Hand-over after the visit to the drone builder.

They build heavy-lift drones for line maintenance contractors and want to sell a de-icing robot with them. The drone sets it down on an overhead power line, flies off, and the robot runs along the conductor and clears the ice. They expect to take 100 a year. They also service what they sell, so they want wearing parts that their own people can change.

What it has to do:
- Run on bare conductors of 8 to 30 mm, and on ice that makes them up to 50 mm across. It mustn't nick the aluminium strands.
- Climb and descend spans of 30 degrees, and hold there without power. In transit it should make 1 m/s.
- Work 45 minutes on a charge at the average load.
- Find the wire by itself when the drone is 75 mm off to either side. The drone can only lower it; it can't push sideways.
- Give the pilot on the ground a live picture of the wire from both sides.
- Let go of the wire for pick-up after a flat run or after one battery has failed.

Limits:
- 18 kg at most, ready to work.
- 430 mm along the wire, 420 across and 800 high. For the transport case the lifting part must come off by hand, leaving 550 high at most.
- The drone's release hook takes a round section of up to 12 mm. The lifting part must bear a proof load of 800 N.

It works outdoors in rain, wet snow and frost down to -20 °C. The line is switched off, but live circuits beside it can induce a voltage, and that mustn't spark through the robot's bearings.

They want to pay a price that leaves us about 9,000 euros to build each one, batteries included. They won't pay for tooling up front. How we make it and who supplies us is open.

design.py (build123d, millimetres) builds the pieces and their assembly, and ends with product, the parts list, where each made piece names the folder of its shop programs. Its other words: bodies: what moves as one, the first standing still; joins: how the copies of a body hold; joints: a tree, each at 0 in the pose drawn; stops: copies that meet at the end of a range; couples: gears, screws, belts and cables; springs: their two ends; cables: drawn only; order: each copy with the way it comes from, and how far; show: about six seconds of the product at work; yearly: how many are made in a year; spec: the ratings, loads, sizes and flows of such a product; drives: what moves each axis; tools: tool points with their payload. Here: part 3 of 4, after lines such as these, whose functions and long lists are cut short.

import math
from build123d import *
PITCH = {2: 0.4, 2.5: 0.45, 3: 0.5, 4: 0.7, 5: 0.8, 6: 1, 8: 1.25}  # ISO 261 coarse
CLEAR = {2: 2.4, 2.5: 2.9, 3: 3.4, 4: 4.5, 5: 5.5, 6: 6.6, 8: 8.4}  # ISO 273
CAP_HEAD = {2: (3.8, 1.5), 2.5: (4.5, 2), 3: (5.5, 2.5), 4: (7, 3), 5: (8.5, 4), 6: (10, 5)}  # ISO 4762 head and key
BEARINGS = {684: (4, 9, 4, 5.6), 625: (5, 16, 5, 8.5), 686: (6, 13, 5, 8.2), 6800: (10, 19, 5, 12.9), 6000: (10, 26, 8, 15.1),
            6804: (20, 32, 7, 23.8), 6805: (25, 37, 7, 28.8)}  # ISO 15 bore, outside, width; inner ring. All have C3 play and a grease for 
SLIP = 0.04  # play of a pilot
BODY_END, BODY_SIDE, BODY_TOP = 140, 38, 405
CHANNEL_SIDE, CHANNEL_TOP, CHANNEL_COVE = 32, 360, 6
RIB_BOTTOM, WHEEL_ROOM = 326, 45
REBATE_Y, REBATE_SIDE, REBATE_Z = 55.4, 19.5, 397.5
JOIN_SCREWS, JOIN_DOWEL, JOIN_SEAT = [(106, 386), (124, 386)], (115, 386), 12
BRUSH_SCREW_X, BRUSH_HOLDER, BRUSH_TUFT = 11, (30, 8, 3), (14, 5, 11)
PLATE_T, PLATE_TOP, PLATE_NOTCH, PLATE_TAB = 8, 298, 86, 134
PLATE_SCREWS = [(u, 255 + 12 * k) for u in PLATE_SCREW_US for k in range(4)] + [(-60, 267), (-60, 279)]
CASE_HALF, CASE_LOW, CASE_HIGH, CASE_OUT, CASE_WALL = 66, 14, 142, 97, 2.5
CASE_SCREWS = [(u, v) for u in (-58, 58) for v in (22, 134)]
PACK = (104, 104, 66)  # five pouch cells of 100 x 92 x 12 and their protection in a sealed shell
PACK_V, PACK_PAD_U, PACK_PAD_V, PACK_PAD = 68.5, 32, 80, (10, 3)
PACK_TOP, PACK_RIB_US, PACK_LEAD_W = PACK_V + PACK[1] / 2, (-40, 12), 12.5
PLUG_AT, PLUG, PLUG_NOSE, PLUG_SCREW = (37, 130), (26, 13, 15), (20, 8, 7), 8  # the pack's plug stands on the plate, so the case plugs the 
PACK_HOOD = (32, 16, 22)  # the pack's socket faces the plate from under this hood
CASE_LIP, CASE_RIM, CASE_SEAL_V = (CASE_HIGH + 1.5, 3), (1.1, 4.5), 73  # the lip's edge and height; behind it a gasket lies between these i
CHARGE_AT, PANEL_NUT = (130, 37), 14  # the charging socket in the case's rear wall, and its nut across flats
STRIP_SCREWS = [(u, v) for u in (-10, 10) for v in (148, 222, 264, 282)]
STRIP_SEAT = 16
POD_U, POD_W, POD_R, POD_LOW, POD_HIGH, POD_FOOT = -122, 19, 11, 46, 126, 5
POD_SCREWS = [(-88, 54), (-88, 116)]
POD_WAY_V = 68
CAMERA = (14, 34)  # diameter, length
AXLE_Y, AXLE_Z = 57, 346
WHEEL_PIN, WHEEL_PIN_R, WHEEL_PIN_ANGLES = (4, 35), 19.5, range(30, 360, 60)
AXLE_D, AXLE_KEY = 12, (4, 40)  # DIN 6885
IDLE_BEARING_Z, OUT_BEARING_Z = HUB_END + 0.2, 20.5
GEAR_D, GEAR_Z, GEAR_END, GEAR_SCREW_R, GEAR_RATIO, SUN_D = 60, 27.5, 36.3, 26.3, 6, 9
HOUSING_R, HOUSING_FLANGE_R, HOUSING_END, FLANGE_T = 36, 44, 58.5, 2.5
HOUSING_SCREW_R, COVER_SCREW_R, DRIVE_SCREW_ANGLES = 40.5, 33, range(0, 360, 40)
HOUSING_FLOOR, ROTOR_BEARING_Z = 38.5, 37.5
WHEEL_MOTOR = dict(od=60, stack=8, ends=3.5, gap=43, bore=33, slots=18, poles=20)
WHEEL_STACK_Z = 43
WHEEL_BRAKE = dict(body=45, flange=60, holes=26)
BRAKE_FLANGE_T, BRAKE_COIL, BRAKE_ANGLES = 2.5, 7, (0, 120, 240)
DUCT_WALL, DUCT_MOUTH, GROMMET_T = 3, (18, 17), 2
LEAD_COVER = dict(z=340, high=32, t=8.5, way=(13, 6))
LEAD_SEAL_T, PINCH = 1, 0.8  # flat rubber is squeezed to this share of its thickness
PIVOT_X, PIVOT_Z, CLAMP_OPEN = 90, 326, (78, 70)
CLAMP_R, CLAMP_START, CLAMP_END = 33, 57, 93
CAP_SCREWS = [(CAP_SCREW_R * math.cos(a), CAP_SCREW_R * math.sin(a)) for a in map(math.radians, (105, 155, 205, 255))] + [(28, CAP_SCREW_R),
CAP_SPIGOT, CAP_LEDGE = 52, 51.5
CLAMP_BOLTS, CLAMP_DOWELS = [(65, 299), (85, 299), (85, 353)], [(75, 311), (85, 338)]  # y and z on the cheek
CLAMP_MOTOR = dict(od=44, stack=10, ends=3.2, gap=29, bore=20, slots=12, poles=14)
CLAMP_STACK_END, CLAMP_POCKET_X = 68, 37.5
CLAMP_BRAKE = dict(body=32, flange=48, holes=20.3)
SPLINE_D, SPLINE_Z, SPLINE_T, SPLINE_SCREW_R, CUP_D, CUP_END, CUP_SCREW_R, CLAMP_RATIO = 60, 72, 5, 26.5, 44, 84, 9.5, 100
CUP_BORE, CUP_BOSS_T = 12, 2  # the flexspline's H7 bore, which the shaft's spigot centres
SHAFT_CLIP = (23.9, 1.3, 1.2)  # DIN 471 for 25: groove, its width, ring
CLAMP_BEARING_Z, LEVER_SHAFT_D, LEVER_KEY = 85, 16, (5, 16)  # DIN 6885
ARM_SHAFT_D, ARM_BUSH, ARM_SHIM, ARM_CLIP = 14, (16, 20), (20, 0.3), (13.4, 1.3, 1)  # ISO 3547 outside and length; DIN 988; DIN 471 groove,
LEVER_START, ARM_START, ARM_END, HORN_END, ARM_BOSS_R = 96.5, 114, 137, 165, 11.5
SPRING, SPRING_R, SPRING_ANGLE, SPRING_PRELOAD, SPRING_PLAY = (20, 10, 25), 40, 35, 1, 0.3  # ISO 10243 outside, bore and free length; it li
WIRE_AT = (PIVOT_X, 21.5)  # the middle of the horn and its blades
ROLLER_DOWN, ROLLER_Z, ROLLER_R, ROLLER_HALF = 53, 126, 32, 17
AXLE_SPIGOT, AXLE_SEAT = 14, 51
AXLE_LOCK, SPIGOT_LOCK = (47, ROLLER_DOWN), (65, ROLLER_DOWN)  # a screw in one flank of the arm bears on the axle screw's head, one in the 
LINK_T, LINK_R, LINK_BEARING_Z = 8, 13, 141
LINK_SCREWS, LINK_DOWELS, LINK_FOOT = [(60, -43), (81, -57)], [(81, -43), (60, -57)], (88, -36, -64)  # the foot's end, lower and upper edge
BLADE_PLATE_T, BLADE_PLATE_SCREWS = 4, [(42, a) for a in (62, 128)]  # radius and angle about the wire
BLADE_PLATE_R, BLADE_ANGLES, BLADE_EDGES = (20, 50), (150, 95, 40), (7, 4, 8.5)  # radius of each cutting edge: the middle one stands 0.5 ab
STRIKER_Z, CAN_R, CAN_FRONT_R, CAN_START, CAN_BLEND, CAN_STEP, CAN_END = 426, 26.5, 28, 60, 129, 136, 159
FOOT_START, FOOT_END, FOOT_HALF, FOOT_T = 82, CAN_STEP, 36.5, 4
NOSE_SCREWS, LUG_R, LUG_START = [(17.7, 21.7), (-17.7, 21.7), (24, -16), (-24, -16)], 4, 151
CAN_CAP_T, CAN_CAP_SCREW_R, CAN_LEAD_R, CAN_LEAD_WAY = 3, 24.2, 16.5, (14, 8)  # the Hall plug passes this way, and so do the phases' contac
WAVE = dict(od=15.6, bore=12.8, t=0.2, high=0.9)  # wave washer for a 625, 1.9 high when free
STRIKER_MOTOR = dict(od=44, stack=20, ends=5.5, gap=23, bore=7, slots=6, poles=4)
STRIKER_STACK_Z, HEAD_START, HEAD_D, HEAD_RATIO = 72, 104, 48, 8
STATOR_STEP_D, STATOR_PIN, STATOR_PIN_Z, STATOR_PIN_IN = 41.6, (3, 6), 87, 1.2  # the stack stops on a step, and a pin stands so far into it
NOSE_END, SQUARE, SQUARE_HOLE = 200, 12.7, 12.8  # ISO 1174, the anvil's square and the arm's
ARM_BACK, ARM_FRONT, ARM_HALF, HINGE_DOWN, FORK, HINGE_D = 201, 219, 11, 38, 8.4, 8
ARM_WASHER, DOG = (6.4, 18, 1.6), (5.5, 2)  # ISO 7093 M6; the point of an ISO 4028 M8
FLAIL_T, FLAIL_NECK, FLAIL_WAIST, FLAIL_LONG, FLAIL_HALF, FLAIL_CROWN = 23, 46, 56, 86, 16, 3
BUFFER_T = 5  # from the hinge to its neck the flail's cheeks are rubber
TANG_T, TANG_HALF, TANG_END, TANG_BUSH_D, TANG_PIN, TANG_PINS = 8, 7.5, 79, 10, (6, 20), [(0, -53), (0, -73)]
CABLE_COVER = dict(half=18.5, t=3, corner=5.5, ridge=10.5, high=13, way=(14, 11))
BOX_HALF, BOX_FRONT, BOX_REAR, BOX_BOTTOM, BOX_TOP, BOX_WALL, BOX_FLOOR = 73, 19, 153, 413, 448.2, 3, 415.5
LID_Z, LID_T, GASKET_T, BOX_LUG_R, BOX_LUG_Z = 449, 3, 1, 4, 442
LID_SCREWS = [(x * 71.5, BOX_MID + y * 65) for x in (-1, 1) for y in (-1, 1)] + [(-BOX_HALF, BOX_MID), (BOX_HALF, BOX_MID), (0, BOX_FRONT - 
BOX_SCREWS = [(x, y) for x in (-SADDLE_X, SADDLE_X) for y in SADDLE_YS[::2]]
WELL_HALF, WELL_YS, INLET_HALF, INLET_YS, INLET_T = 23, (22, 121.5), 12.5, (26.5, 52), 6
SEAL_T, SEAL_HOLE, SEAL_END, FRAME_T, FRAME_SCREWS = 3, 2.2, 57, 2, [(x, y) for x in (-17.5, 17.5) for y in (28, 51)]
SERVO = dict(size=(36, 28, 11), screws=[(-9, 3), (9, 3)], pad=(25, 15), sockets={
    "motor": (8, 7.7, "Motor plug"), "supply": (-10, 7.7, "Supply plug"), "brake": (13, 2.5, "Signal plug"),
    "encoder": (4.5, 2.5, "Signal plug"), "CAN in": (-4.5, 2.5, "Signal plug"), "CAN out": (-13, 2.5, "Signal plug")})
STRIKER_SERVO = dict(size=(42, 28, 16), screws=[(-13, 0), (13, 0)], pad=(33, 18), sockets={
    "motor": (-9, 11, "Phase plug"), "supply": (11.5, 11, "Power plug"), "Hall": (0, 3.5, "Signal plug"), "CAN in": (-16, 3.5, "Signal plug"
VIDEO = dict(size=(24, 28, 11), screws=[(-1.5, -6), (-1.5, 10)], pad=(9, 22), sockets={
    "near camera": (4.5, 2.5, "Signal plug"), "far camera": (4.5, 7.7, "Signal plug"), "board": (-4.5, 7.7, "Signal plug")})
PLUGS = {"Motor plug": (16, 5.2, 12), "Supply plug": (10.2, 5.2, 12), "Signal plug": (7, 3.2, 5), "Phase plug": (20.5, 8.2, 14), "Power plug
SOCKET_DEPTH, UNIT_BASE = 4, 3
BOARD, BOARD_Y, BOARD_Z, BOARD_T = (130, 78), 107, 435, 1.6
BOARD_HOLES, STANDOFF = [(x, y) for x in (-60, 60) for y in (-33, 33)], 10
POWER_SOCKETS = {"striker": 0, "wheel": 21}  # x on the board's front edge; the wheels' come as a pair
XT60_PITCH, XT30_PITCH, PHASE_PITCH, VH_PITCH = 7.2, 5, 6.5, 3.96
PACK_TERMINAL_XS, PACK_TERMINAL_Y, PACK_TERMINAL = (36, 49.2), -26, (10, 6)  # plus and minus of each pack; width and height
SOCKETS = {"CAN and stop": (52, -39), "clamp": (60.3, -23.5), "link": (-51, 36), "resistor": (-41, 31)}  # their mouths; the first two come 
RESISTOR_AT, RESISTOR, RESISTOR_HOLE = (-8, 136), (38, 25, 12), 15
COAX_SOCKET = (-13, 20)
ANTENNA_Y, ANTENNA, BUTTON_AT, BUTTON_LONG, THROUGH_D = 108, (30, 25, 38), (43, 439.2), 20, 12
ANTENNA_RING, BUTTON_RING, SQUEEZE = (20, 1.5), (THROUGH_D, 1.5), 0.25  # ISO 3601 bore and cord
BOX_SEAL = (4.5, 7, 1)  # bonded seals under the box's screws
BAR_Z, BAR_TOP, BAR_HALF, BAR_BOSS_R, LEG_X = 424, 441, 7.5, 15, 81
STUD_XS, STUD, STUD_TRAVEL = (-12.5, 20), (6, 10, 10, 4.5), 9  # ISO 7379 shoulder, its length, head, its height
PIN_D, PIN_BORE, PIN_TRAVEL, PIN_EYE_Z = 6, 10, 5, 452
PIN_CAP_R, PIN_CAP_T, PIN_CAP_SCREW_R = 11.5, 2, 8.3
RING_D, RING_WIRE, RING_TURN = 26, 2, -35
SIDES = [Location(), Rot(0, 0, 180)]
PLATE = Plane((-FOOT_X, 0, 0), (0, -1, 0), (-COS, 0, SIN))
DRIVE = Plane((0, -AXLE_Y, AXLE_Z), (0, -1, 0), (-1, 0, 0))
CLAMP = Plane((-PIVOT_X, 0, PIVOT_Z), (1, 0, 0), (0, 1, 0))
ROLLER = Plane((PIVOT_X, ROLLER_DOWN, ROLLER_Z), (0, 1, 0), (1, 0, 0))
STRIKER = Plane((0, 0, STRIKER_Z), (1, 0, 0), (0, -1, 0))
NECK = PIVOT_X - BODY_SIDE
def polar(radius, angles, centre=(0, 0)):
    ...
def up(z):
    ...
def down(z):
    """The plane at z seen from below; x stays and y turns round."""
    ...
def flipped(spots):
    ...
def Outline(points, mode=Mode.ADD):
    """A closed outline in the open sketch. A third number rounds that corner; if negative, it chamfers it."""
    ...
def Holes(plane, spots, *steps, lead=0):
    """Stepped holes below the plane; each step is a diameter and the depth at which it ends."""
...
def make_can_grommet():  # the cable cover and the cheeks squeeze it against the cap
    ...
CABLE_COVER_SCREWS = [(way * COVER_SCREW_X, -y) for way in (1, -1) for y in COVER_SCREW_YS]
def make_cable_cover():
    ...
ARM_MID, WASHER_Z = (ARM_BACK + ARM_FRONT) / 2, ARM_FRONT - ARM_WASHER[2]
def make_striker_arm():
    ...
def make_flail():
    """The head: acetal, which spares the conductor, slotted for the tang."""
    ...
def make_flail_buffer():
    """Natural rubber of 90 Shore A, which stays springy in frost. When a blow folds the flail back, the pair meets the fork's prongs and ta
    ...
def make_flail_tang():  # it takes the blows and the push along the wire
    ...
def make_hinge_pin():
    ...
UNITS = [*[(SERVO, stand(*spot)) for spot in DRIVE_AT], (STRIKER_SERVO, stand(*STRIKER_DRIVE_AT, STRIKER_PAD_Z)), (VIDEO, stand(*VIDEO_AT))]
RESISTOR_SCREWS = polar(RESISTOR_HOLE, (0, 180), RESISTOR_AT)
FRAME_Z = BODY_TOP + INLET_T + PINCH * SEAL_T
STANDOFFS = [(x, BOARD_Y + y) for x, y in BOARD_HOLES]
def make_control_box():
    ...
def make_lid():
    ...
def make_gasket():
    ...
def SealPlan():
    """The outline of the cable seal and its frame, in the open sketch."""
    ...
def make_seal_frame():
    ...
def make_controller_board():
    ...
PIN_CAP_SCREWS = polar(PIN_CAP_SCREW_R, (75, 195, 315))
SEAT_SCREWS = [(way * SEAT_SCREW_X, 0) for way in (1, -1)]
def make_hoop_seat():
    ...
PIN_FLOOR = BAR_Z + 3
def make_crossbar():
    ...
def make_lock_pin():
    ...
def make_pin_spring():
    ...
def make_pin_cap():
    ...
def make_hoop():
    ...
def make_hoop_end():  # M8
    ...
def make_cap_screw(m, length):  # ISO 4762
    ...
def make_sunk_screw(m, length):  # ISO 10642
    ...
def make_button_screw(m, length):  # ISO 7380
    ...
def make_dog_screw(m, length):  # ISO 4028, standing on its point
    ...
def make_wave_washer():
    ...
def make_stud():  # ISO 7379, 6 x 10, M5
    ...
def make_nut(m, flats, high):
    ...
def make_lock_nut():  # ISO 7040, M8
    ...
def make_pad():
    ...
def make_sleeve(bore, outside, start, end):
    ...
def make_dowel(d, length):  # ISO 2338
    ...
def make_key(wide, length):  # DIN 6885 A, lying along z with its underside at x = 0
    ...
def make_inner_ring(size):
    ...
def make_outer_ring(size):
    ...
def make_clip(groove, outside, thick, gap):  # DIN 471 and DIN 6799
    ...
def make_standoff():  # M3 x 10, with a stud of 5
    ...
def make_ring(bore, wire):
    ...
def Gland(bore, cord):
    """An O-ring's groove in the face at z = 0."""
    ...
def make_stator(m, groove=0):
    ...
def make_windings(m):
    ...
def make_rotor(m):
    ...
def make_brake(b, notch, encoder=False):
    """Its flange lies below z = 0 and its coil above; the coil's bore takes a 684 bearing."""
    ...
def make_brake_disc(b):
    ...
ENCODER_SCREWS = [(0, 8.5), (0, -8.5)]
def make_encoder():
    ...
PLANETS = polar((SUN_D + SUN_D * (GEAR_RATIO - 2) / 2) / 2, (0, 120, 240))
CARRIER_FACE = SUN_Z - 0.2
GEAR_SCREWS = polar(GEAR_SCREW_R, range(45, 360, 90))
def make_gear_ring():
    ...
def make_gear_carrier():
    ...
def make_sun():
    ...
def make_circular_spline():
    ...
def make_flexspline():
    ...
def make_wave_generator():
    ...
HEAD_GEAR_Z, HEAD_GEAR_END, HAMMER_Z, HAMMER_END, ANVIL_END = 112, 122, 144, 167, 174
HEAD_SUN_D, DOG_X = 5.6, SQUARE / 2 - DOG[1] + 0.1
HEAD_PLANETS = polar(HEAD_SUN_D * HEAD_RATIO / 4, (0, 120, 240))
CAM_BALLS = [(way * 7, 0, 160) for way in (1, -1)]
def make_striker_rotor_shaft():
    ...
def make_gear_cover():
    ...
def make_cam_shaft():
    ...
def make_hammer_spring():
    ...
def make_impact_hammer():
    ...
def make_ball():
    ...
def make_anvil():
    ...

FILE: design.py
def make_nose_case():
    skirt = (HEAD_D - SLIP) / 2
    with BuildPart() as nose:
        with BuildSketch(Plane.XZ):
            Outline([(21.5, HEAD_GEAR_END), (skirt, HEAD_GEAR_END), (skirt, CAN_END), (CAN_FRONT_R, CAN_END), (CAN_FRONT_R, CAN_END + 9, 30), (19, NOSE_END - 10, 25),
                     (14.5, NOSE_END, 1.5), (11.5, NOSE_END), (11.5, ANVIL_END + 1.5), (19.5, ANVIL_END + 1.5), (21.5, ANVIL_END - 3)])
        revolve(axis=Axis.Z)
        for angle in (0, 68, 112, 180, 270):  # ribs
            with BuildSketch(Plane((0, 0, 0), *[(*polar(1, [a])[0], 0) for a in (angle, angle - 90)])):
                Outline([(25, CAN_END + 4), (CAN_FRONT_R, CAN_END + 4), (27.6, CAN_END + 12, 20), (19.6, NOSE_END - 12), (19, NOSE_END - 13)])
            extrude(amount=1, both=True)
        Rod(2 * LUG_R, CAN_END, CAN_END + 5, NOSE_SCREWS)
        Holes(up(NOSE_END), NOSE_SCREWS, (6.6, NOSE_END - CAN_END - 5), (CLEAR[3], NOSE_END - CAN_END))
    return nose.part


# ---------------------------------------------------------------- bought: electrics
PLUG_TOP = PLATE_T + PLUG[2]


def make_pack():
    wide, high, deep = PACK_HOOD
    with BuildPart() as pack:
        with BuildSketch(up(PLATE_T)), Locations((0, PACK_V)):
            RectangleRounded(*PACK[:2], 4)
        extrude(amount=PACK[2])
        Block((PACK[0] / 2 - wide, PACK[0] / 2), (PACK_TOP - 4, PACK_TOP + high), (PLUG_TOP + 0.5, PLUG_TOP + deep))
        with BuildSketch(up(PLUG_TOP)), Locations(PLUG_AT):
            RectangleRounded(PLUG_NOSE[0] + 0.3, PLUG_NOSE[1] + 0.3, 2)
        extrude(amount=PLUG_NOSE[2] + 1, mode=Mode.SUBTRACT)
    return pack.part


def make_pack_plug():  # its leads are potted in, and its nose seals in the pack's socket
    with BuildPart() as plug:
        with BuildSketch(up(PLATE_T)), Locations(PLUG_AT):
            RectangleRounded(*PLUG[:2], 1)
        extrude(amount=PLUG[2])
        with BuildSketch(up(PLUG_TOP)), Locations(PLUG_AT):
            RectangleRounded(*PLUG_NOSE[:2], 2)
        extrude(amount=PLUG_NOSE[2])
        chamfer(plug.faces().sort_by(Axis.Z)[-1].edges(), 1)
        Holes(down(PLATE_T), flipped(PLUG_SCREWS), (3, 10))
    return plug.part


def make_charge_socket():  # with its cap screwed on
    with BuildPart() as socket_:
        Rod(THROUGH_D, -8, 0)
        with BuildSketch(Plane.XZ):
            Outline([(0, 0), (8.75, 0), (8.75, 2.5), (7, 2.5), (7, 10, -1), (0, 10)])
        revolve(axis=Axis.Z)
        Gland(*BUTTON_RING)
    return socket_.part


def make_brush_holder():
    with BuildPart() as holder:
        with BuildSketch():
            SlotOverall(*BRUSH_HOLDER[:2])
        extrude(amount=BRUSH_HOLDER[2])
        Holes(up(BRUSH_HOLDER[2]), BRUSH_SCREWS, (CLEAR[3], BRUSH_HOLDER[2]))
    return holder.part


def make_brush_tuft():  # it trails on a conductor of any size
    with BuildPart() as tuft:
        with BuildSketch(up(BRUSH_HOLDER[2])):
            SlotOverall(*BRUSH_TUFT[:2])
        extrude(amount=BRUSH_TUFT[2])
    return tuft.part


BRUSH_SCREWS = [(way * BRUSH_SCREW_X, 0) for way in (1, -1)]


def make_unit(kind):
    """A servo drive or the video link: a potted board on a heat spreader, with keyed sockets in one face."""
    long, wide, high = kind["size"]
    with BuildPart() as case:
        with BuildSketch():
            RectangleRounded(long, wide, 1.5)
        extrude(amount=high)
        for x, z, plug in kind["sockets"].values():
            across, tall, _ = PLUGS[plug]
            Block((x - across / 2, x + across / 2), (-wide / 2, SOCKET_DEPTH - wide / 2), (z - tall / 2, z + tall / 2), Mode.SUBTRACT)
        Holes(up(high), kind["screws"], (5.5, high - UNIT_BASE), (CLEAR[2.5], high))
    return case.part


def make_plug(name):  # it goes in toward +y
    across, tall, long = PLUGS[name]
    with BuildPart() as plug:
        Block((-across / 2, across / 2), (-long, SOCKET_DEPTH), (-tall / 2, tall / 2))
        chamfer(plug.faces().sort_by(Axis.Y)[-1].edges(), 0.5)
    return plug.part


def make_brake_resistor():  # SOT-227
    long, wide, high = RESISTOR
    with BuildPart() as resistor:
        with BuildSketch():
            RectangleRounded(long, wide, 3)
        extrude(amount=2)
        Block((4 - RESISTOR_HOLE, RESISTOR_HOLE - 4), (-wide / 2, wide / 2), (2, high))
        Holes(up(2), [(RESISTOR_HOLE, 0), (-RESISTOR_HOLE, 0)], (CLEAR[4], 2))
    return resistor.part


def make_camera():
    with BuildPart() as camera:
        with BuildSketch(Plane.XZ):
            Outline([(0, -CAMERA[1]), ((CAMERA[0] - 0.05) / 2, -CAMERA[1], -0.5), ((CAMERA[0] - 0.05) / 2, 1, -0.5), (4.5, 1), (4.5, 0), (0, 0)])
        revolve(axis=Axis.Z)
    return camera.part


def make_lens():
    with BuildPart() as lens:
        Rod(9, 0, 0.7)
    return lens.part


def make_antenna():
    base, tip, high = ANTENNA
    with BuildPart() as antenna:
        with BuildSketch(Plane.XZ):
            Outline([(0, -LID_T - 4), (THROUGH_D / 2, -LID_T - 4), (THROUGH_D / 2, 0), (base / 2, 0), (base / 2, 3), (tip / 2, high, 1.5), (0, high)])
        revolve(axis=Axis.Z)
        Gland(*ANTENNA_RING)
    return antenna.part


def make_button():
    with BuildPart() as button:
        Rod(THROUGH_D, -BUTTON_LONG, 0)
        Rod(17.5, 0, 2)
        Rod(9, 2, 3)
        Gland(*BUTTON_RING)
    return button.part


# ---------------------------------------------------------------- where the copies stand, near side first
def at(plane, spots, z=0):
    return [Location(plane) * Pos(x, y, z) for x, y in spots]


def both(*places):
    return [side * Location(place) for side in SIDES for place in places]


def on_arms(*places):
    return [arm * place for arm in arms for place in places]


def each(places, piece):
    return [place * piece for place in places]


TURNED = Rot(180, 0, 0)
drives, clamps, plates = both(DRIVE), both(CLAMP), both(PLATE)
arms = [clamp * Rot(0, 0, angle) for clamp, angle in zip(clamps, CLAMP_OPEN)]
rollers = on_arms(ROLLER.location)
striker = STRIKER.location
wheel_brake = DRIVE.location * Pos(0, 0, HOUSING_END)
clamp_brake = CLAMP.location * Pos(0, 0, CAP_LEDGE) * Rot(0, 180, 0)
clamp_stack = CLAMP.location * Pos(0, 0, CLAMP_STACK_END - CLAMP_MOTOR["stack"])

wheel_stack, striker_stack = DRIVE.location * Pos(0, 0, WHEEL_STACK_Z), striker * Pos(0, 0, STRIKER_STACK_Z)
camera = PLATE.location * Pos(POD_U, POD_HIGH - 1, POD_W) * Rot(-90, 0, 0)
lead_cover = Plane((-BODY_SIDE, LEAD_COVER_Y, LEAD_COVER["z"]), (0, -1, 0), (-1, 0, 0))
grommet = Plane((-BODY_SIDE, 0, AXLE_Z + DUCT_LOW + GROMMET_T), (0, -1, 0), (0, 0, -1))
outward = Plane((0, 0, 0), (0, -1, 0), (-1, 0, 0))
blades = [arms[1] * Pos(*WIRE_AT, HORN_END + BLADE_PLATE_T) * Rot(0, 0, a) * Pos(edge, 0, 0) * Rot(90, 0, 0) for a, edge in zip(BLADE_ANGLES, BLADE_EDGES)]
springs = on_arms(Pos(*on_finger(SPRING_R, 0), SPRING_Z) * Rot(0, 0, SPRING_ANGLE) * Rot(90, 0, 0))
button = Plane((BOX_HALF, *BUTTON_AT), (0, 1, 0), (1, 0, 0)).location
charge_socket = PLATE.location * Pos(-CASE_HALF, *CHARGE_AT) * Rot(0, -90, 0)
lead_seals = [lead_cover.location * Plane.YZ.offset(way * (LEAD_COVER_LONG + PINCH * LEAD_SEAL_T) / 2 - LEAD_SEAL_T / 2).location for way in (1, -1)]
flail, brush = striker * Pos(0, -HINGE_DOWN, ARM_MID), down(RIB_BOTTOM).location
legs = [Pos(x, 0, 0) for x in (-LEG_X, LEG_X)]
sockets = [(k, name, plug, place * Pos(x, -kind["size"][1] / 2, z)) for k, (kind, place) in enumerate(UNITS) for name, (x, z, plug) in kind["sockets"].items()
           if (k, name) not in ((0, "encoder"), (1, "encoder"), (1, "CAN out"))]  # those in use
bearing_places = {
    "Idle bearing": (6000, both(DRIVE.offset(-IDLE_BEARING_Z - BEARINGS[6000][2]))),
    "Carrier bearing": (6804, both(DRIVE.offset(OUT_BEARING_Z))),
    "Wheel rotor bearing": (686, both(DRIVE.offset(ROTOR_BEARING_Z))),
    "Wheel brake bearing": (684, both(wheel_brake)),
    "Clamp bearing": (6805, both(CLAMP.offset(CLAMP_BEARING_Z))),
    "Link bearing": (6800, both(CLAMP.offset(LINK_BEARING_Z))),
    "Pilot bearing": (684, both(CLAMP.offset(CLAMP_BEARING_Z))),
    "Clamp brake bearing": (684, both(clamp_brake)),
    "Roller bearing": (6000, on_arms(*[ROLLER.offset(z).location for z in (-ROLLER_HALF, ROLLER_HALF - BEARINGS[6000][2])])),
    "Cap bearing": (625, [striker * Pos(0, 0, CAN_START)]),
    "Pinion bearing": (686, [striker * Pos(0, 0, HEAD_START + 1)]),
}
screw_places = {  # ISO 4762: thread, length, places
    "Join screw": (5, 20, both(*at(outward, [(-y, z) for y, z in JOIN_SCREWS], JOIN_SEAT))),
    "Plate screw": (4, 14, both(*at(PLATE, PLATE_SCREWS, PLATE_T))),
    "Strip screw": (2.5, 14, both(*at(PLATE, STRIP_SCREWS, STRIP_SEAT))),
    "Pod screw": (3, 12, both(*at(PLATE, POD_SCREWS, PLATE_T + POD_FOOT))),
    "Lead cover screw": (3, 12, both(*at(outward, [(-y, z) for y, z in LEAD_COVER_SCREWS], BODY_SIDE + LEAD_COVER["t"] - 2.5))),
    "Gear screw": (2.5, 10, both(*at(DRIVE, GEAR_SCREWS, GEAR_END - 3.8))),
    "Housing screw": (2.5, 8, both(*at(DRIVE, polar(HOUSING_SCREW_R, DRIVE_SCREW_ANGLES), BODY_SIDE + FLANGE_T))),
    "Motor cover screw": (2.5, 8, both(*at(DRIVE, COVER_SCREWS, HOUSING_END + FLANGE_T))),
    "Spline screw": (3, 25, both(*at(CLAMP, SPLINE_SCREWS, CLAMP_END))),
    "Cup screw": (3, 8, on_arms(*[p * TURNED for p in at(Plane.XY, CUP_SCREWS, CUP_END - CUP_BOSS_T)])),
    "Cap screw": (2.5, 8, both(*[p * TURNED for p in at(CLAMP, CAP_SCREWS, CLAMP_START - FLANGE_T)])),
    "Encoder screw": (2, 4, both(*at(clamp_brake, ENCODER_SCREWS, BRAKE_COIL + 1))),
    "Link screw": (4, 12, both(*at(CLAMP, LINK_SCREWS, BODY_END + LINK_T - 3))),
    "Axle screw": (6, 16, on_arms(ROLLER.location * Pos(0, 0, AXLE_SEAT - PIVOT_X) * TURNED)),
    "Axle lock screw": (3, 8, on_arms(Pos(*AXLE_LOCK, ROLLER_Z + CAP_HEAD[6][0] / 2 + 8), Pos(*SPIGOT_LOCK, ROLLER_Z - (12 - 0.03) / 2 - 8) * TURNED)),
    "Blade plate screw": (4, 10, at(arms[1], HORN_SCREWS, HORN_END + BLADE_PLATE_T)),
    "Saddle screw": (4, 12, at(Plane.XY, flipped(FOOT_SCREWS), BODY_TOP + FOOT_T)),
    "Nose screw": (3, 12, at(STRIKER, NOSE_SCREWS, CAN_END + 5)),
    "Can cap screw": (2, 8, [p * TURNED for p in at(STRIKER, CAN_CAP_SCREWS, CAN_START - CAN_CAP_T)]),
    "Cable cover screw": (3, 8, at(Plane.XY, CABLE_COVER_SCREWS, BODY_TOP + CABLE_COVER["t"])),
    "Box screw": (4, 20, at(Plane.XY, BOX_SCREWS, BOX_FLOOR)),
    "Drive screw": (2.5, 6, [spot for kind, place in UNITS for spot in at(place, kind["screws"], UNIT_BASE)]),
    "Resistor screw": (4, 8, at(Plane.XY, RESISTOR_SCREWS, BOX_FLOOR + 2)),
    "Frame screw": (3, 10, at(Plane.XY, FRAME_SCREWS, FRAME_Z + FRAME_T)),
    "Brush screw": (3, 6, at(brush, BRUSH_SCREWS, BRUSH_HOLDER[2])),
    "Board screw": (3, 6, at(Plane.XY, STANDOFFS, BOARD_Z + BOARD_T)),
    "Lid screw": (3, 10, at(Plane.XY, LID_SCREWS, LID_Z + LID_T)),
    "Seat screw": (5, 20, at(Plane.XY, SEAT_SCREWS, BAR_Z - 6)),
    "Pin cap screw": (2, 6, at(Plane.XY, PIN_CAP_SCREWS, BAR_TOP + PIN_CAP_T)),
}
sunk_places = {  # ISO 10642
    "Case screw": (4, 16, both(*[p * TURNED for p in at(PLATE, CASE_SCREWS)])),
    "Plug screw": (3, 16, both(*[p * TURNED for p in at(PLATE, PLUG_SCREWS)])),
    "Clamp bolt": (5, 16, both(*at(Plane.YZ, CLAMP_BOLTS, -CHANNEL_SIDE))),
    "Carrier screw": (4, 12, both(DRIVE.offset(CARRIER_FACE))),
    "Wheel brake screw": (3, 8, both(*[p * TURNED for p in at(wheel_brake, polar(WHEEL_BRAKE["holes"], BRAKE_ANGLES), -BRAKE_FLANGE_T)])),
    "Clamp brake screw": (3, 8, both(*[p * TURNED for p in at(clamp_brake, polar(CLAMP_BRAKE["holes"], BRAKE_ANGLES), -BRAKE_FLANGE_T)])),
    "Blade screw": (3, 12, [p * TURNED for p in at(arms[1], BLADE_SCREWS, HORN_END)]),
}


def screws(name):
    m, length, places = screw_places.get(name) or sunk_places[name]
    return each(places, (make_cap_screw if name in screw_places else make_sunk_screw)(m, length))


def plugs(name):
    return each([place for _, _, plug, place in sockets if plug == name], make_plug(name))


def inner(name):
    return each(bearing_places[name][1], make_inner_ring(bearing_places[name][0]))


def outer(name):
    return each(bearing_places[name][1], make_outer_ring(bearing_places[name][0]))


def point(place, *p):
    return [round(v, 3) for v in (Location(place) * Pos(*p)).position]


# Electrics
# +BATT, 15 to 21 V, 46 A running, 120 A in bursts: two packs, each through its blind-mate plug of 70 A, ring lugs on screw terminals of 85 A, four fuses of 20 A side by side and an ideal
#   diode on the controller board. Either pack alone carries the running load. Each is charged in place through the socket in its case. Pack leads: two cores of 6 mm2 in thin PTFE.
# +DRIVE, 41 A running, 108 A in bursts: +BATT through the board's cut-off transistors. The stop button and the controller stand in series in their gate circuit, so either
#   cuts striker and wheels and lets the wheels' brakes fall in. Above 22.9 V a chopper switches in the brake resistor, which gives up to 190 W to box and body; 30 degrees downhill ask 132.
#   Striker motor, 25 A, 60 in bursts: the striker drive behind two fuses of 20 A and an XT60; supply and phases are cores of 4 mm2 in thin PTFE, Hall sensors a cable of 2.5.
#   The controller enables the striker only while the front arm, by its clamp's encoder and current, stands less than 9 degrees past shut, so not without a wire.
#   Wheel motors, 8 A, 24 peak: servo drives 1 and 2, each behind 15 A and an XT60; supply cores of 1.5 mm2, phases and Hall sensors in a cable of 4.5.
# +CLAMP, two rails of 2 A, 6 peak: +BATT through a transistor, a fuse of 6.3 A and a VH socket of 10 A each, which only the button switches. Clamp motors: servo drives 3 and 4; supply cores
#   of 0.75 mm2, phases and Hall sensors in a cable of 3.5. The controller cuts +DRIVE at a fifth of the charge, so the clamps can still open for the drone after a flat run, a blown drive
#   fuse or the loss of one pack.
# +LINK, 0.4 A: the near +CLAMP's transistor through a fuse of 1 A. The video link feeds both cameras by cables of 2 and sends their video; it is on the CAN bus too, and so is
#   a second way to open the clamps if the controller or its radio dies.
# +5V and +3V3, 0.3 A: step-down converter on +BATT, which the button switches, and a regulator; controller, radio, tilt sensor, chopper and CAN.
# CAN runs from the board through servo drives 1 and 3, the striker drive, and servo drives 4 and 2.
# Each brake, 0.3 A, hangs on its drive's brake output by a cable of 2, and each clamp's encoder on its drive by one of 2.5. Antenna: two coaxial cables of 1.4. No cable crosses a moving joint.
# The lugs and keyed plugs at the board's sockets have their room, but are not drawn
def cable(d, finish, *corners):
    """Straight runs between the corners, bent at 3.3 diameters."""
    corners = [Vector(*c) for c in corners]
    ways = [(b - a).normalized() for a, b in zip(corners, corners[1:])]
    marks = [(corners[0], ways[0])]
    for corner, a, b in zip(corners[1:], ways, ways[1:]):
        half, radius = math.radians(a.get_angle(b)) / 2, 3.3 * d
        marks += [(corner - a * radius * math.tan(half), a), (corner + (b - a).normalized() * radius * (1 / math.cos(half) - 1), (a + b).normalized()), (corner + b * radius * math.tan(half), b)]
    marks.append((corners[-1], ways[-1]))
    return {"d": d, "finish": f"{finish} rubber", "through": [["frame", [round(v, 2) for v in p], [round(v, 4) for v in t]] for p, t in marks]}


EDGE, ABOVE, BELOW, FRONT, BACK = BOARD_Y - BOARD[1] / 2, BOARD_Z + 6, BOARD_Z - 2, (0, -1, 0), (0, 1, 0)
SEAL_FILES, SEAL_ROW = (0, 4.3, 8.6), 39  # the striker's leads pass the seal in the middle file, the sides' thin and thick ones in the others
POLES, STRIKER_UNIT, VIDEO_UNIT = (("red", 1), ("black", -1)), 4, 5


def on(place, *corners):
    return [point(place, *c) for c in corners]


def plugged(k, name, across=0):
    """The back of a unit's plug, and the way out of it."""
    place, long = next((place, PLUGS[plug][2]) for seat, socket, plug, place in sockets if (seat, socket) == (k, name))
    return point(place, across, -long, 0), Plane(place).y_dir * -1


def arrive(end, *route):
    """The corners of a route, then its last run, so long, straight into an end: a point and the way out of it."""
    (spot, out), (*corners, long) = end, route
    return [*corners, Vector(*spot) + Vector(out) * long, spot]


def run(start, end, first, *route):
    return [*arrive(start, first)[::-1], *arrive(end, *route)]


def gland(x, lane, end, top, *route):
    """Square up through the seal to the height top, and on through the box; lane is the lead's y in the chamber."""
    return [*[(x, SEAL_ROW + 1.2 * lane, z) for z in (401.5 - 0.4 * lane, top)], *arrive(end, *route)]


def side_cables(s):
    hand, turn, plate, drive, wheel, clamp = 2 * s - 1, SIDES[s], plates[s], drives[s], s, 2 + s

    def riser(file, lane, z, end, *routes):
        """Through the cheek's window, up the chamber and into the box, where each side has its own route."""
        x, lane = hand * SEAL_FILES[file], -hand * lane
        return [(x, lane, z), (x, lane, 374.5 - 0.5 * lane), *gland(x, lane, end, *routes[s])]

    def from_clamp(y, x, z, *corners):
        return [*on(clamps[s], *corners, (NECK - x, PIVOT_Z - z, 49.5)), *on(turn, (-BODY_SIDE - x, y, z))]

    def from_pack(k, lane, v, high):
        """Out of the plug's side, round into the case's grommet and up the strip."""
        _, u, w = STRIP_LEADS[k]
        return [*on(plate, (PLUG_AT[0] - PLUG[0] / 2, v, high), (u, v, w), (u, 303.5, w)), *on(turn, (-42, lane, 341))]

    plus, minus = (((hand * x, BOARD_Y + PACK_TERMINAL_Y - PACK_TERMINAL[0] / 2, ABOVE), FRONT) for x in PACK_TERMINAL_XS)
    (clamp_x, clamp_y), (_, camera_u, camera_w) = SOCKETS["clamp"], STRIP_LEADS[2]
    return [
        # pack
        cable(3.8, "red", *from_pack(0, -6.7, 126.5, 11), *riser(2, -6.7, 341, plus, [416, (-19, 42, 442), 19.5], [416, (9.5, 50.5, 422.5), (5.5, 53, 440.5), (26.5, 47, 449), 17])),
        cable(3.8, "black", *from_pack(1, -2.3, 126, 20), *riser(2, -2.3, 341, minus, [418.5, (-25, 46, 434.5), 16.5], [416, (16, 45.5, 430.5), (34, 51.5, 437), 17])),
        # wheel motor, clamp motor, clamp encoder
        cable(4.5, "black", *on(drive, (-24.5, 0, 54), (-32.5, 0, 69.5)), *on(turn, (-56, -0.5, 353)), *riser(2, 6.5, 346, plugged(wheel, "motor"), [421, 7], [422, 6])),
        cable(3.5, "black", *from_clamp(-2, 2, 342, (19.5, 0, 54.8), (37.5, -10, 49.5)),
              *riser(2, 2, 360.5, plugged(clamp, "motor"), [431, 6], [417.5, (8.5, 40, 425.5), (17, 47.5, 436.5), (31, 59, 433), 7.5])),
        cable(2.5, "grey", *from_clamp(7, 4, 337, (11, 0, 42.3), (21.5, -2, 44), (39, -7, 49.5)),
              *riser(1, 6.5, 350.5, plugged(clamp, "encoder"), [421.5, (-13, 57, 420.5), 5], [418.5, (-1.5, 38, 434), (40, 76, 424.5), 5])),
        # clamp brake, wheel brake, camera
        cable(2, "yellow", *from_clamp(1.5, 2, 335, (15.2, 5, 48), (40, -5, 49.5)),
              *riser(1, -2.2, 341, plugged(clamp, "brake"), [434, 3], [416.5, (16.5, 51.5, 425.5), 4.5])),
        cable(2, "yellow", *on(drive, (-22, -5, 62), (-34, -7.5, 62.5)), *on(turn, (-38.5, -8, 335)),
              *riser(1, -6.5, 340.5, plugged(wheel, "brake"), [415.5, (-11, 28, 422.5), 4.5], [420, 27.5])),
        cable(2, "grey", *on(plate, (POD_U, POD_HIGH - 1 - CAMERA[1], POD_W), (POD_U, 89.5, POD_W), (POD_U, POD_WAY_V, 9.7), (-57, POD_WAY_V, 9.7), (-57, 124, camera_w), (camera_u, 124, PACK_LEAD_W),
                             (camera_u, 150, PACK_LEAD_W), (camera_u, 170, camera_w), (camera_u, 290.5, camera_w)), *on(turn, (-39.5, 4, 332)),
              *riser(1, 2.2, 355.5, plugged(VIDEO_UNIT, ("near camera", "far camera")[s]), [416, (-6, 58, 428), (4, 117.5, 431.5), 5.5], [416, (12, 51, 428), (9, 114, 431), 7.5])),
        # supply of the wheel's drive and the clamp's
        *[cable(2.2, colour, *run(((hand * POWER_SOCKETS["wheel"] + pole * XT60_PITCH / 2, EDGE, ABOVE), FRONT), plugged(wheel, "supply", pole * XT30_PITCH / 2), *routes[s]))
          for (colour, pole), routes in zip(POLES, [([16.5, 8], [33.5, (13.5, 37.5, 426.5), 5]), ([16, (-20.5, 41.5, 436.5), 11], [16.5, (11.5, 42.5, 442.5), (6, 44, 425.5), 3])])],
        *[cable(1.8, colour, *run(((hand * clamp_x - pole * VH_PITCH / 2, BOARD_Y + clamp_y, ABOVE + 1), FRONT), plugged(clamp, "supply", pole * XT30_PITCH / 2), *routes[s]))
          for (colour, pole), routes in zip(POLES, [([19.5, 14.5], [17, 24]), ([21, (-69, 67, 433), 3], [11.5, (50, 64.5, 435), 3.5])])],
    ]


def striker_lead(k, lane, bend, dip, *route):
    """Out through the can's grommet, down the cheeks' slot, under the hoop's seat and up into the box."""
    d, x, y = STRIKER_LEADS[k]
    z, end = STRIKER_Z - CAN_LEAD_R + y, plugged(STRIKER_UNIT, "motor", (k - 2) * PHASE_PITCH) if k else plugged(STRIKER_UNIT, "Hall")
    return cable(d, "black" if k else "grey", (x, STRIKER_MOTOR["ends"] - STRIKER_STACK_Z, z), (x, bend, z), (0, -10, dip), (0, -4.5, dip), *gland(0, lane, end, *route))


(STOP_X, _), (LINK_X, LINK_Y), (DUMP_X, DUMP_Y) = SOCKETS["CAN and stop"], SOCKETS["link"], SOCKETS["resistor"]
CAN_CHAIN = {(0, 2): [10.5, (-32, 52, 419), 3], (2, STRIKER_UNIT): [6, (-34, 75, 425.5), 6], (STRIKER_UNIT, 3): [9.5, 6.5], (3, 1): [2, 9.5]}  # from unit to unit
cables = [
    *side_cables(0), *side_cables(1),
    # striker: Hall sensors, phases, and its drive's supply
    striker_lead(0, -6.7, -39.5, 392.5, 416, (6.5, 42.5, 429.5), 3.5),
    striker_lead(1, -2.3, -47, 389, 424.5, 13.5),
    striker_lead(2, 2, -46.5, 383.5, 418, (-2, 53, 426.5), 3),
    striker_lead(3, 6.5, -52.5, 379.5, 423, 1.5),
    *[cable(3.2, colour, *run(((pole * XT60_PITCH / 2, EDGE, ABOVE), FRONT), plugged(STRIKER_UNIT, "supply", pole * XT60_PITCH / 2), *route))
      for (colour, pole), route in zip(POLES, [[26.5, (19.5, 36.5, 421), 4], [27, (5.5, 45.5, 421.5), 2]])],
    # CAN, stop button, video link
    cable(2, "blue", *run(((-STOP_X, EDGE, BELOW), FRONT), plugged(0, "CAN in"), 5.5, (-21.5, 41.5, 432), 4.5)),
    *[cable(2, "blue", *run(plugged(a, "CAN out"), plugged(b, "CAN in"), *route)) for (a, b), route in CAN_CHAIN.items()],
    cable(2, "yellow", *run((point(button, 0, 0, -BUTTON_LONG), (-1, 0, 0)), ((STOP_X, EDGE, BELOW), FRONT), 10, (46, 52, 436), 4)),
    cable(1.4, "blue", *run(((LINK_X, BOARD_Y + LINK_Y, BOARD_Z + 3.5), BACK), plugged(VIDEO_UNIT, "board"), 6, (-21, 145, 430.5), 1.5)),
    # brake resistor, antenna
    *[cable(1.6, colour, *arrive(((DUMP_X + pole * VH_PITCH / 2, BOARD_Y + DUMP_Y, ABOVE + 1), BACK), (RESISTOR_AT[0] + 6 * pole, RESISTOR_AT[1] + 10, BOX_FLOOR + RESISTOR[2]), 10.5))
      for colour, pole in POLES],
    cable(1.4, "black", (1, ANTENNA_Y, LID_Z - 4), (1, ANTENNA_Y, 441), (-1.5, 111.5, 440), (COAX_SOCKET[0], BOARD_Y + COAX_SOCKET[1] - 1.5, BOARD_Z + 3.6)),
    cable(1.4, "black", (-1, ANTENNA_Y, LID_Z - 4), (-1, ANTENNA_Y, 437.5), (36.5, 150.5, 438.5), point(UNITS[VIDEO_UNIT][1], -6.5, 8, VIDEO["size"][2])),
]


def make_cable_seal():  # its frame squeezes it round the leads
    with BuildPart() as seal:
        with BuildSketch():
            SealPlan()
        extrude(amount=SEAL_T)
        for lead in cables:  # a knife's slit along each file of holes lets the leads in
            marks = [p for _, p, _ in lead["through"]]
            for (x, y, low), (*_, high) in zip(marks, marks[1:]):
                if low < FRAME_Z - 1 < high and y > INLET_YS[0]:
                    Holes(up(SEAL_T), [(x, y)], (max(lead["d"], SEAL_HOLE), SEAL_T))
    return seal.part


if __name__ == "__main__":
    assembly = Compound(children=[
        *each(SIDES, make_cheek()),  # Cheek
        *each(both(*at(Plane.YZ, [JOIN_DOWEL], -8)), make_dowel(5, 16)),  # Join dowel
        *each(plates, make_guide_plate()),  # Guide plate
        *each(plates, make_battery_case()),  # Battery case
        *each(both(*[p * TURNED for p in at(PLATE, CASE_SCREWS, PLATE_T)]), make_sleeve(4, 5, -8, 0)),  # Case insert
        *each(plates, make_pack()),  # Battery pack
        *each(plates, make_pack_plug()),  # Pack plug
        *each(both(PLATE.offset(PLATE_T)), make_case_gasket()),  # Case gasket
        *each(both(PLATE.location * Plane.XZ.offset(-CASE_LIP[0]).location), make_case_grommet()),  # Case grommet
        *each(both(*[p * TURNED for p in at(PLATE, [(u, PACK_PAD_V) for u in (-PACK_PAD_U, PACK_PAD_U)], PLATE_T + PACK[2])]), make_pad()),  # Pack pad
        *each(both(charge_socket), make_charge_socket()),  # Charge socket
        *each(both(charge_socket * Pos(0, 0, (1 - SQUEEZE) * BUTTON_RING[1] / 2)), make_ring(*BUTTON_RING)),  # Charge O-ring
        *each(both(charge_socket * Pos(0, 0, -CASE_WALL - 2.5)), make_nut(THROUGH_D, PANEL_NUT, 2.5)),  # Charge nut
        *each(plates, make_cable_strip()),  # Cable strip
        *each(plates, make_camera_pod()),  # Camera pod
        *each(both(camera), make_camera()),  # Camera
        *each(both(camera), make_lens()),  # Camera window
        *each(both(lead_cover), make_lead_cover()),  # Lead cover
        *each(both(*lead_seals), make_lead_seal()),  # Lead seal
        brush * make_brush_holder(),  # Brush holder-1
        brush * make_brush_tuft(),  # Brush tuft-1
        *each(drives, make_wheel_shaft()),  # Wheel shaft
        *each(both(DRIVE.location * Pos(AXLE_D / 2 - 2.5, 0, AXLE_KEY_Z)), make_key(*AXLE_KEY)),  # Wheel key
        *each(both(DRIVE.location * TURNED, DRIVE), make_wheel_disc()),  # Wheel disc
        *each(drives, make_wheel_spacer()),  # Wheel spacer
        *each(drives, make_tread()),  # Tread
        *each(both(*at(DRIVE, WHEEL_PINS, -WHEEL_PIN[1] / 2)), make_dowel(*WHEEL_PIN)),  # Tread pin
        *each(drives, make_gear_ring()),  # Wheel gear ring
        *each(drives, make_gear_carrier()),  # Wheel gear carrier
        *each(both(*at(DRIVE, PLANETS)), make_sleeve(5, SUN_D * (GEAR_RATIO - 2) / 2, SUN_Z, GEAR_END - 0.3)),  # Wheel planet
        *each(drives, make_sun()),  # Wheel sun
        *each(drives, make_motor_housing()),  # Motor housing
        *each(both(wheel_stack), make_stator(WHEEL_MOTOR)),  # Wheel stator
        *each(both(wheel_stack), make_windings(WHEEL_MOTOR)),  # Wheel windings
        *each(both(wheel_stack), make_rotor(WHEEL_MOTOR)),  # Wheel rotor
        *each(drives, make_wheel_rotor_shaft()),  # Wheel rotor shaft
        *each(both(wheel_brake), make_brake(WHEEL_BRAKE, -1)),  # Wheel brake
        *each(both(wheel_brake), make_brake_disc(WHEEL_BRAKE)),  # Wheel brake disc
        *each(drives, make_motor_cover()),  # Motor cover
        *each(both(grommet), make_duct_grommet()),  # Duct grommet
        *each(clamps, make_clamp_housing()),  # Clamp housing
        *each(both(*at(Plane.YZ, CLAMP_DOWELS, -BODY_SIDE - 6)), make_dowel(4, 12)),  # Clamp dowel
        *each(clamps, make_circular_spline()),  # Circular spline
        *each(arms, make_flexspline()),  # Flexspline
        *each(both(CLAMP.location * Rot(0, 0, 180)), make_wave_generator()),  # Wave generator
        *each(arms, make_clamp_shaft()),  # Clamp shaft
        *each(on_arms(Pos(0, 0, CLAMP_BEARING_END + 0.05)), make_clip(SHAFT_CLIP[0], 28.7, SHAFT_CLIP[2], 4)),  # Shaft circlip
        *each(clamps, make_end_plate()),  # End plate
        *each(both(clamp_stack), make_stator(CLAMP_MOTOR)),  # Clamp stator
        *each(both(clamp_stack), make_windings(CLAMP_MOTOR)),  # Clamp windings
        *each(both(clamp_stack), make_rotor(CLAMP_MOTOR)),  # Clamp rotor
        *each(both(CLAMP.location * Rot(0, 0, 180)), make_clamp_rotor_shaft()),  # Clamp rotor shaft
        *each(both(clamp_brake), make_brake(CLAMP_BRAKE, -1, True)),  # Clamp brake
        *each(both(clamp_brake), make_brake_disc(CLAMP_BRAKE)),  # Clamp brake disc
        *each(both(clamp_brake * Pos(0, 0, BEARINGS[684][2])), make_dowel(3, 1.5)),  # Encoder magnet
        *each(both(clamp_brake * Pos(0, 0, BRAKE_COIL)), make_encoder()),  # Encoder
        *each(clamps, make_clamp_cap()),  # Clamp cap
        *each(on_arms(Pos(LEVER_SHAFT_D / 2 - 3, 0, LEVER_KEY_Z)), make_key(*LEVER_KEY)),  # Lever key
        *each(arms, make_clamp_lever()),  # Clamp lever
        *each(on_arms(Pos(0, 0, LEVER_END)), make_sleeve(ARM_SHAFT_D, ARM_SHIM[0], 0, ARM_SHIM[1])),  # Arm shim
        *each(springs, make_sleeve(SPRING[1], SPRING[0], 0, SPRING_FITTED)),  # Arm spring
        *each(arms, make_clamp_arm()),  # Clamp arm
        *each(on_arms(Pos(0, 0, (ARM_START + ARM_END - ARM_BUSH[1]) / 2)), make_sleeve(ARM_SHAFT_D, ARM_BUSH[0], 0, ARM_BUSH[1])),  # Arm bush
        *each(on_arms(Pos(0, 0, ARM_CLIP_Z)), make_clip(ARM_CLIP[0], 17.6, ARM_CLIP[2], 3)),  # Arm circlip
        *each(clamps, make_link()),  # Link
        *each(both(*at(CLAMP, LINK_DOWELS, BODY_END - LINK_DOWEL[1] / 2)), make_dowel(*LINK_DOWEL)),  # Link dowel
        *each(rollers, make_roller_axle()),  # Roller axle
        *each(rollers, make_roller()),  # Roller
        *each([r * Pos(0, 0, ROLLER_HALF + 0.05) for r in rollers], make_clip(9.6, 14.6, 1, 2.4)),  # Roller circlip
        arms[1] * make_blade_plate(),  # Blade plate-1
        *each(blades, make_blade()),  # Blade
        striker * make_striker_can(),  # Striker can-1
        striker * make_can_cap(),  # Can cap-1

        striker * Pos(0, 0, CAN_START - WAVE["high"]) * make_wave_washer(),  # Wave washer-1
        striker * Pos(0, 0, REBATE_Y - (1 - PINCH) * GROMMET_T / 2) * make_can_grommet(),  # Can grommet-1
        striker * KEEL.location * Pos(0, 0, STRIKER_MOTOR["od"] / 2 - STATOR_PIN_IN - CAN_FRONT_R) * make_dowel(*STATOR_PIN),  # Stator pin-1
        striker_stack * make_stator(STRIKER_MOTOR, STATOR_PIN[0] + 0.1),  # Striker stator-1
        striker_stack * make_windings(STRIKER_MOTOR),  # Striker windings-1
        striker_stack * make_rotor(STRIKER_MOTOR),  # Striker rotor-1
        striker * make_striker_rotor_shaft(),  # Striker rotor shaft-1
        striker * make_gear_cover(),  # Head gear cover-1
        striker * make_sleeve(HEAD_SUN_D * (HEAD_RATIO - 1) + 0.2, HEAD_D - SLIP, HEAD_GEAR_Z, HEAD_GEAR_END),  # Head ring gear-1
        striker * make_sleeve(3.5, HEAD_SUN_D - 0.2, HEAD_GEAR_Z, HEAD_GEAR_END - 1),  # Head sun-1
        *each(at(STRIKER, HEAD_PLANETS), make_sleeve(5, HEAD_SUN_D * (HEAD_RATIO - 2) / 2, HEAD_GEAR_Z + 1, HEAD_GEAR_END - 1)),  # Head planet
        striker * make_cam_shaft(),  # Head cam shaft-1
        striker * make_hammer_spring(),  # Head spring-1
        striker * make_impact_hammer(),  # Head hammer-1
        *each([striker * Pos(*p) for p in CAM_BALLS], make_ball()),  # Head ball
        striker * make_anvil(),  # Head anvil-1
        striker * make_sleeve(18.1, 30, ANVIL_END + 0.1, ANVIL_END + 1.5),  # Head thrust washer-1
        striker * make_sleeve(18.06, 23, ANVIL_END + 1.5, NOSE_END),  # Head bush-1
        striker * make_nose_case(),  # Head nose case-1
        striker * make_striker_arm(),  # Striker arm-1
        striker * Pos(0, 0, WASHER_Z) * make_sleeve(*ARM_WASHER[:2], 0, ARM_WASHER[2]),  # Striker washer-1
        striker * Pos(0, 0, ARM_FRONT) * make_button_screw(6, 12),  # Striker screw-1
        striker * Pos(-DOG_X, 0, ARM_MID) * Rot(0, -90, 0) * make_dog_screw(8, 8),  # Striker set screw-1
        flail * make_flail(),  # Flail-1
        flail * make_flail_tang(),  # Flail tang-1
        *each([flail * Pos(0, 0, z) for z in (-TANG_T / 2 - BUFFER_T, TANG_T / 2)], make_flail_buffer()),  # Flail buffer
        flail * make_sleeve(HINGE_D, TANG_BUSH_D, -TANG_T / 2, TANG_T / 2),  # Flail bush-1
        *each(at(flail, TANG_PINS, -FLAIL_T / 2), make_dowel(*TANG_PIN)),  # Tang pin
        striker * Pos(0, -HINGE_DOWN, 0) * make_hinge_pin(),  # Hinge pin-1
        striker * Pos(0, -HINGE_DOWN, ARM_BACK - 0.85) * make_clip(6, 12, 0.7, 5.2),  # Hinge clip-1
        Pos() * make_cable_cover(),  # Cable cover-1
        Pos() * make_control_box(),  # Control box-1
        *each(at(Plane.XY, BOX_SCREWS, BOX_FLOOR - BOX_SEAL[2]), make_sleeve(*BOX_SEAL[:2], 0, BOX_SEAL[2])),  # Box seal
        *each([place for _, place in UNITS[:4]], make_unit(SERVO)),  # Servo drive
        UNITS[4][1] * make_unit(STRIKER_SERVO),  # Striker drive-1
        UNITS[5][1] * make_unit(VIDEO),  # Video link-1
        *plugs("Motor plug"),  # Motor plug
        *plugs("Supply plug"),  # Supply plug
        *plugs("Signal plug"),  # Signal plug
        *plugs("Phase plug"),  # Phase plug
        *plugs("Power plug"),  # Power plug
        *each(at(Plane.XY, STANDOFFS, BOARD_Z - STANDOFF), make_standoff()),  # Standoff
        Pos(*RESISTOR_AT, BOX_FLOOR) * make_brake_resistor(),  # Brake resistor-1
        Pos(0, BOARD_Y, BOARD_Z) * make_controller_board(),  # Controller board-1
        button * make_button(),  # Stop button-1
        button * Pos(0, 0, (1 - SQUEEZE) * BUTTON_RING[1] / 2) * make_ring(*BUTTON_RING),  # Button O-ring-1
        button * Pos(0, 0, -BOX_WALL - 2.5) * make_nut(THROUGH_D, PANEL_NUT, 2.5),  # Button nut-1
        Pos(0, 0, FRAME_Z - (1 + PINCH) * SEAL_T / 2) * make_cable_seal(),  # Cable seal-1
        Pos(0, 0, FRAME_Z) * make_seal_frame(),  # Seal frame-1
        Pos(0, 0, BOX_TOP - 0.1) * make_gasket(),  # Gasket-1
        Pos() * make_lid(),  # Lid-1
        Pos(0, ANTENNA_Y, LID_Z + LID_T) * make_antenna(),  # Antenna-1
        Pos(0, ANTENNA_Y, LID_Z + LID_T + (1 - SQUEEZE) * ANTENNA_RING[1] / 2) * make_ring(*ANTENNA_RING),  # Antenna O-ring-1
        Pos(0, ANTENNA_Y, LID_Z - 3) * make_nut(THROUGH_D, 17, 3),  # Antenna nut-1
        Pos() * make_hoop_seat(),  # Hoop seat-1
        Pos() * make_crossbar(),  # Crossbar-1
        *each([Pos(x, 0, BAR_Z) * TURNED for x in STUD_XS], make_stud()),  # Crossbar stud
        Pos() * make_lock_pin(),  # Lock pin-1
        Pos(0, 0, PIN_FLOOR + 1.5) * make_pin_spring(),  # Pin spring-1
        Pos() * make_pin_cap(),  # Pin cap-1
        Pos(0, 0, PIN_EYE_Z) * Rot(0, 0, RING_TURN) * Pos((RING_D - RING_WIRE) / 2, 0, 0) * make_ring(RING_D - 2 * RING_WIRE, RING_WIRE),  # Pull ring-1
        Pos() * make_hoop(),  # Hoop-1
        *each(legs, make_hoop_end()),  # Hoop end
        *each([leg * Pos(0, 0, BAR_Z) * TURNED for leg in legs], make_lock_nut()),  # Hoop nut
        *inner("Idle bearing"),  # Idle bearing inner
        *outer("Idle bearing"),  # Idle bearing outer
        *inner("Carrier bearing"),  # Carrier bearing inner
        *outer("Carrier bearing"),  # Carrier bearing outer
        *inner("Wheel rotor bearing"),  # Wheel rotor bearing inner
        *outer("Wheel rotor bearing"),  # Wheel rotor bearing outer
        *inner("Wheel brake bearing"),  # Wheel brake bearing inner
        *outer("Wheel brake bearing"),  # Wheel brake bearing outer
        *inner("Clamp bearing"),  # Clamp bearing inner
        *outer("Clamp bearing"),  # Clamp bearing outer
        *inner("Link bearing"),  # Link bearing inner
        *outer("Link bearing"),  # Link bearing outer
        *inner("Pilot bearing"),  # Pilot bearing inner
        *outer("Pilot bearing"),  # Pilot bearing outer
        *inner("Clamp brake bearing"),  # Clamp brake bearing inner
        *outer("Clamp brake bearing"),  # Clamp brake bearing outer
        *inner("Roller bearing"),  # Roller bearing inner
        *outer("Roller bearing"),  # Roller bearing outer
        *inner("Cap bearing"),  # Cap bearing inner
        *outer("Cap bearing"),  # Cap bearing outer
        *inner("Pinion bearing"),  # Pinion bearing inner
        *outer("Pinion bearing"),  # Pinion bearing outer
        *screws("Join screw"),  # Join screw
        *screws("Plate screw"),  # Plate screw
        *screws("Strip screw"),  # Strip screw
        *screws("Pod screw"),  # Pod screw
        *screws("Lead cover screw"),  # Lead cover screw
        *screws("Gear screw"),  # Gear screw
        *screws("Housing screw"),  # Housing screw
        *screws("Motor cover screw"),  # Motor cover screw
        *screws("Clamp bolt"),  # Clamp bolt
        *screws("Spline screw"),  # Spline screw
        *screws("Cup screw"),  # Cup screw
        *screws("Cap screw"),  # Cap screw
        *screws("Encoder screw"),  # Encoder screw
        *screws("Link screw"),  # Link screw
        *screws("Axle screw"),  # Axle screw
        *screws("Axle lock screw"),  # Axle lock screw
        *screws("Blade plate screw"),  # Blade plate screw
        *screws("Saddle screw"),  # Saddle screw
        *screws("Nose screw"),  # Nose screw
        *screws("Can cap screw"),  # Can cap screw
        *screws("Cable cover screw"),  # Cable cover screw
        *screws("Box screw"),  # Box screw
        *screws("Drive screw"),  # Drive screw
        *screws("Resistor screw"),  # Resistor screw
        *screws("Frame screw"),  # Frame screw
        *screws("Brush screw"),  # Brush screw
        *screws("Board screw"),  # Board screw
        *screws("Lid screw"),  # Lid screw
        *screws("Seat screw"),  # Seat screw
        *screws("Pin cap screw"),  # Pin cap screw
        *screws("Case screw"),  # Case screw
        *screws("Plug screw"),  # Plug screw
        *screws("Carrier screw"),  # Carrier screw
        *screws("Wheel brake screw"),  # Wheel brake screw
        *screws("Clamp brake screw"),  # Clamp brake screw
        *screws("Blade screw"),  # Blade screw
    ])

# ---------------------------------------------------------------- product
BLUE, BLACK = "#1b8fc4 anodised aluminium", "#26262a anodised aluminium"
AL, AL_HARD, STAINLESS, STAINLESS_SHEET, ALLOY, ACETAL = "aluminium 6061-T6", "aluminium 7075-T6", "stainless steel 303", "stainless steel 304", "alloy steel 42CrMo4", "acetal (POM)"
MADE = {
    **dict.fromkeys(["Cheek", "Guide plate", "Cable strip", "Camera pod", "Lead cover", "Motor housing", "Motor cover", "Wheel disc", "Clamp housing", "Clamp cap", "End plate",
                     "Link", "Striker can", "Can cap", "Cable cover", "Control box", "Lid", "Hoop seat", "Crossbar", "Pin cap"], (AL, BLUE)),
    "Clamp arm": (AL_HARD, BLUE), "Roller": (ACETAL, "#2a2628 plastic"),
    **dict.fromkeys(["Wheel shaft", "Wheel rotor shaft", "Clamp shaft", "Clamp rotor shaft", "Roller axle", "Lock pin", "Hinge pin"], (STAINLESS, "stainless steel")),
    "Battery case": ("resin", "#eeeef0 plastic"), "Tread": ("rubber EPDM", "grey rubber"), "Blade plate": (AL, BLACK), "Blade": (ACETAL, "#f2f2f0 plastic"),
    "Striker arm": (ALLOY, "blackened steel"), "Flail": (ACETAL, "#2a2628 plastic"), "Gasket": ("rubber EPDM", "black rubber"), "Controller board": ("FR4", "green"),
    "Pin spring": ("stainless steel 304", "stainless steel"), "Hoop": ("structural steel S355", "#1f3f7a paint"), "Hoop end": ("stainless steel 304", "stainless steel"),
    **dict.fromkeys(["Duct grommet", "Can grommet", "Lead seal", "Cable seal"], ("rubber EPDM", "black rubber")), "Seal frame": (STAINLESS_SHEET, "stainless steel"), "Flail tang": (AL_HARD, BLACK),
    "Clamp lever": (AL_HARD, BLUE), "Flail buffer": ("rubber NR", "black rubber"), "Case gasket": ("foam", "black rubber"), "Case grommet": ("rubber EPDM", "black rubber"),
    "Wheel spacer": (STAINLESS, "stainless steel"),
}


def unit(name, parts):
    return {piece: {"bought": name, "material": material, "finish": finish, "grams": grams} for piece, (material, finish, grams) in parts.items()}


def motor(name, kind, stack, copper, rotor):
    return unit(name, {f"{kind} stator": ("laminated silicon steel", "steel", stack), f"{kind} windings": ("copper, potted", "copper", copper), f"{kind} rotor": ("steel ring with neodymium magnets", "nickel", rotor)})


def thread(male, d, start, end, pitch=None):
    return {"male": male, "d": d, "pitch": pitch or PITCH[d], "from": list(start), "to": list(end)}


STEEL = "hardened steel", "steel"
pieces = {name: {"folder": name.lower().replace(" ", "_"), "material": material, "finish": finish} for name, (material, finish) in MADE.items()}
pieces |= {name: {"bought": f"ISO4762 M{m}x{length}", "finish": "stainless steel"} for name, (m, length, _) in screw_places.items()}
pieces |= {name: {"bought": f"ISO10642 M{m}x{length}", "finish": "stainless steel"} for name, (m, length, _) in sunk_places.items()}
pieces |= {f"{name} {ring}": {"bought": f"BEARING {size}"} for name, (size, _) in bearing_places.items() for ring in ("inner", "outer")}
pieces |= {name: {"bought": bought, "finish": "stainless steel"} for name, bought in {
    "Join dowel": "ISO2338 5x16", "Tread pin": "ISO2338 4x35", "Clamp dowel": "ISO2338 4x12", "Link dowel": "ISO2338 4x14", "Tang pin": "ISO2338 6x20", "Stator pin": "ISO2338 3x6",
    "Striker screw": "ISO7380 M6x12", "Hinge clip": "DIN6799 6", "Hoop nut": "ISO7040 M8"}.items()}
pieces |= {name: {"bought": bought} for name, bought in {
    "Case insert": "INSERT M4x8", "Pack pad": "FOOT 10x3", "Button O-ring": "ORING 12x1.5", "Charge O-ring": "ORING 12x1.5", "Antenna O-ring": "ORING 20x1.5"}.items()}
for name in ("Cup screw", "Spline screw"):  # class 12.9 in zinc flake, since they carry the clamp's torque
    pieces[name]["finish"] = "zinc steel"
pieces |= motor("frameless torque motor 60 x 8, 18 V winding, 0.4 N m rated, 1.2 peak, 8 A, 3300 rpm, Hall sensors", "Wheel", 55, 56, 42)
pieces |= motor("frameless torque motor 44 x 10, 18 V winding, 0.16 N m rated, 0.45 peak, 2 A, Hall sensors", "Clamp", 52, 22, 27)
STRIKER_MOTOR_NAME = "brushless wrench motor 44 x 20, 18 V 450 W, 0.23 N m rated, 0.54 peak, Hall sensors, keyed stator, with shaft"
pieces |= motor(STRIKER_MOTOR_NAME, "Striker", 110, 70, 52) | unit(STRIKER_MOTOR_NAME, {"Striker rotor shaft": (*STEEL, 15)})
pieces |= unit("planetary reducer set 60 x 9, 6 to 1, 8 N m", {"Wheel gear ring": (*STEEL, 82), "Wheel gear carrier": (*STEEL, 38), "Wheel planet": (*STEEL, 9), "Wheel sun": (*STEEL, 2)})
pieces |= unit("strain wave reducer, flat component set 17, 100 to 1, 16 N m rated, 37 peak", {"Circular spline": (*STEEL, 48), "Flexspline": (*STEEL, 19), "Wave generator": (*STEEL, 40)})
pieces |= unit("spring-applied brake 45 x 11, 18 V 5 W, 0.5 N m, flanged", {"Wheel brake": (*STEEL, 112), "Wheel brake disc": ("friction disc", "dark grey", 8)})
pieces |= unit("spring-applied brake 32 x 11, 18 V 4 W, 0.2 N m, flanged", {"Clamp brake": (*STEEL, 56), "Clamp brake disc": ("friction disc", "dark grey", 4)})
pieces |= unit("multi-turn absolute magnetic encoder 24, 5 V, 14 bit, with magnet", {"Encoder": ("glass-epoxy board", "green", 2), "Encoder magnet": ("neodymium", "nickel", 0.1)})
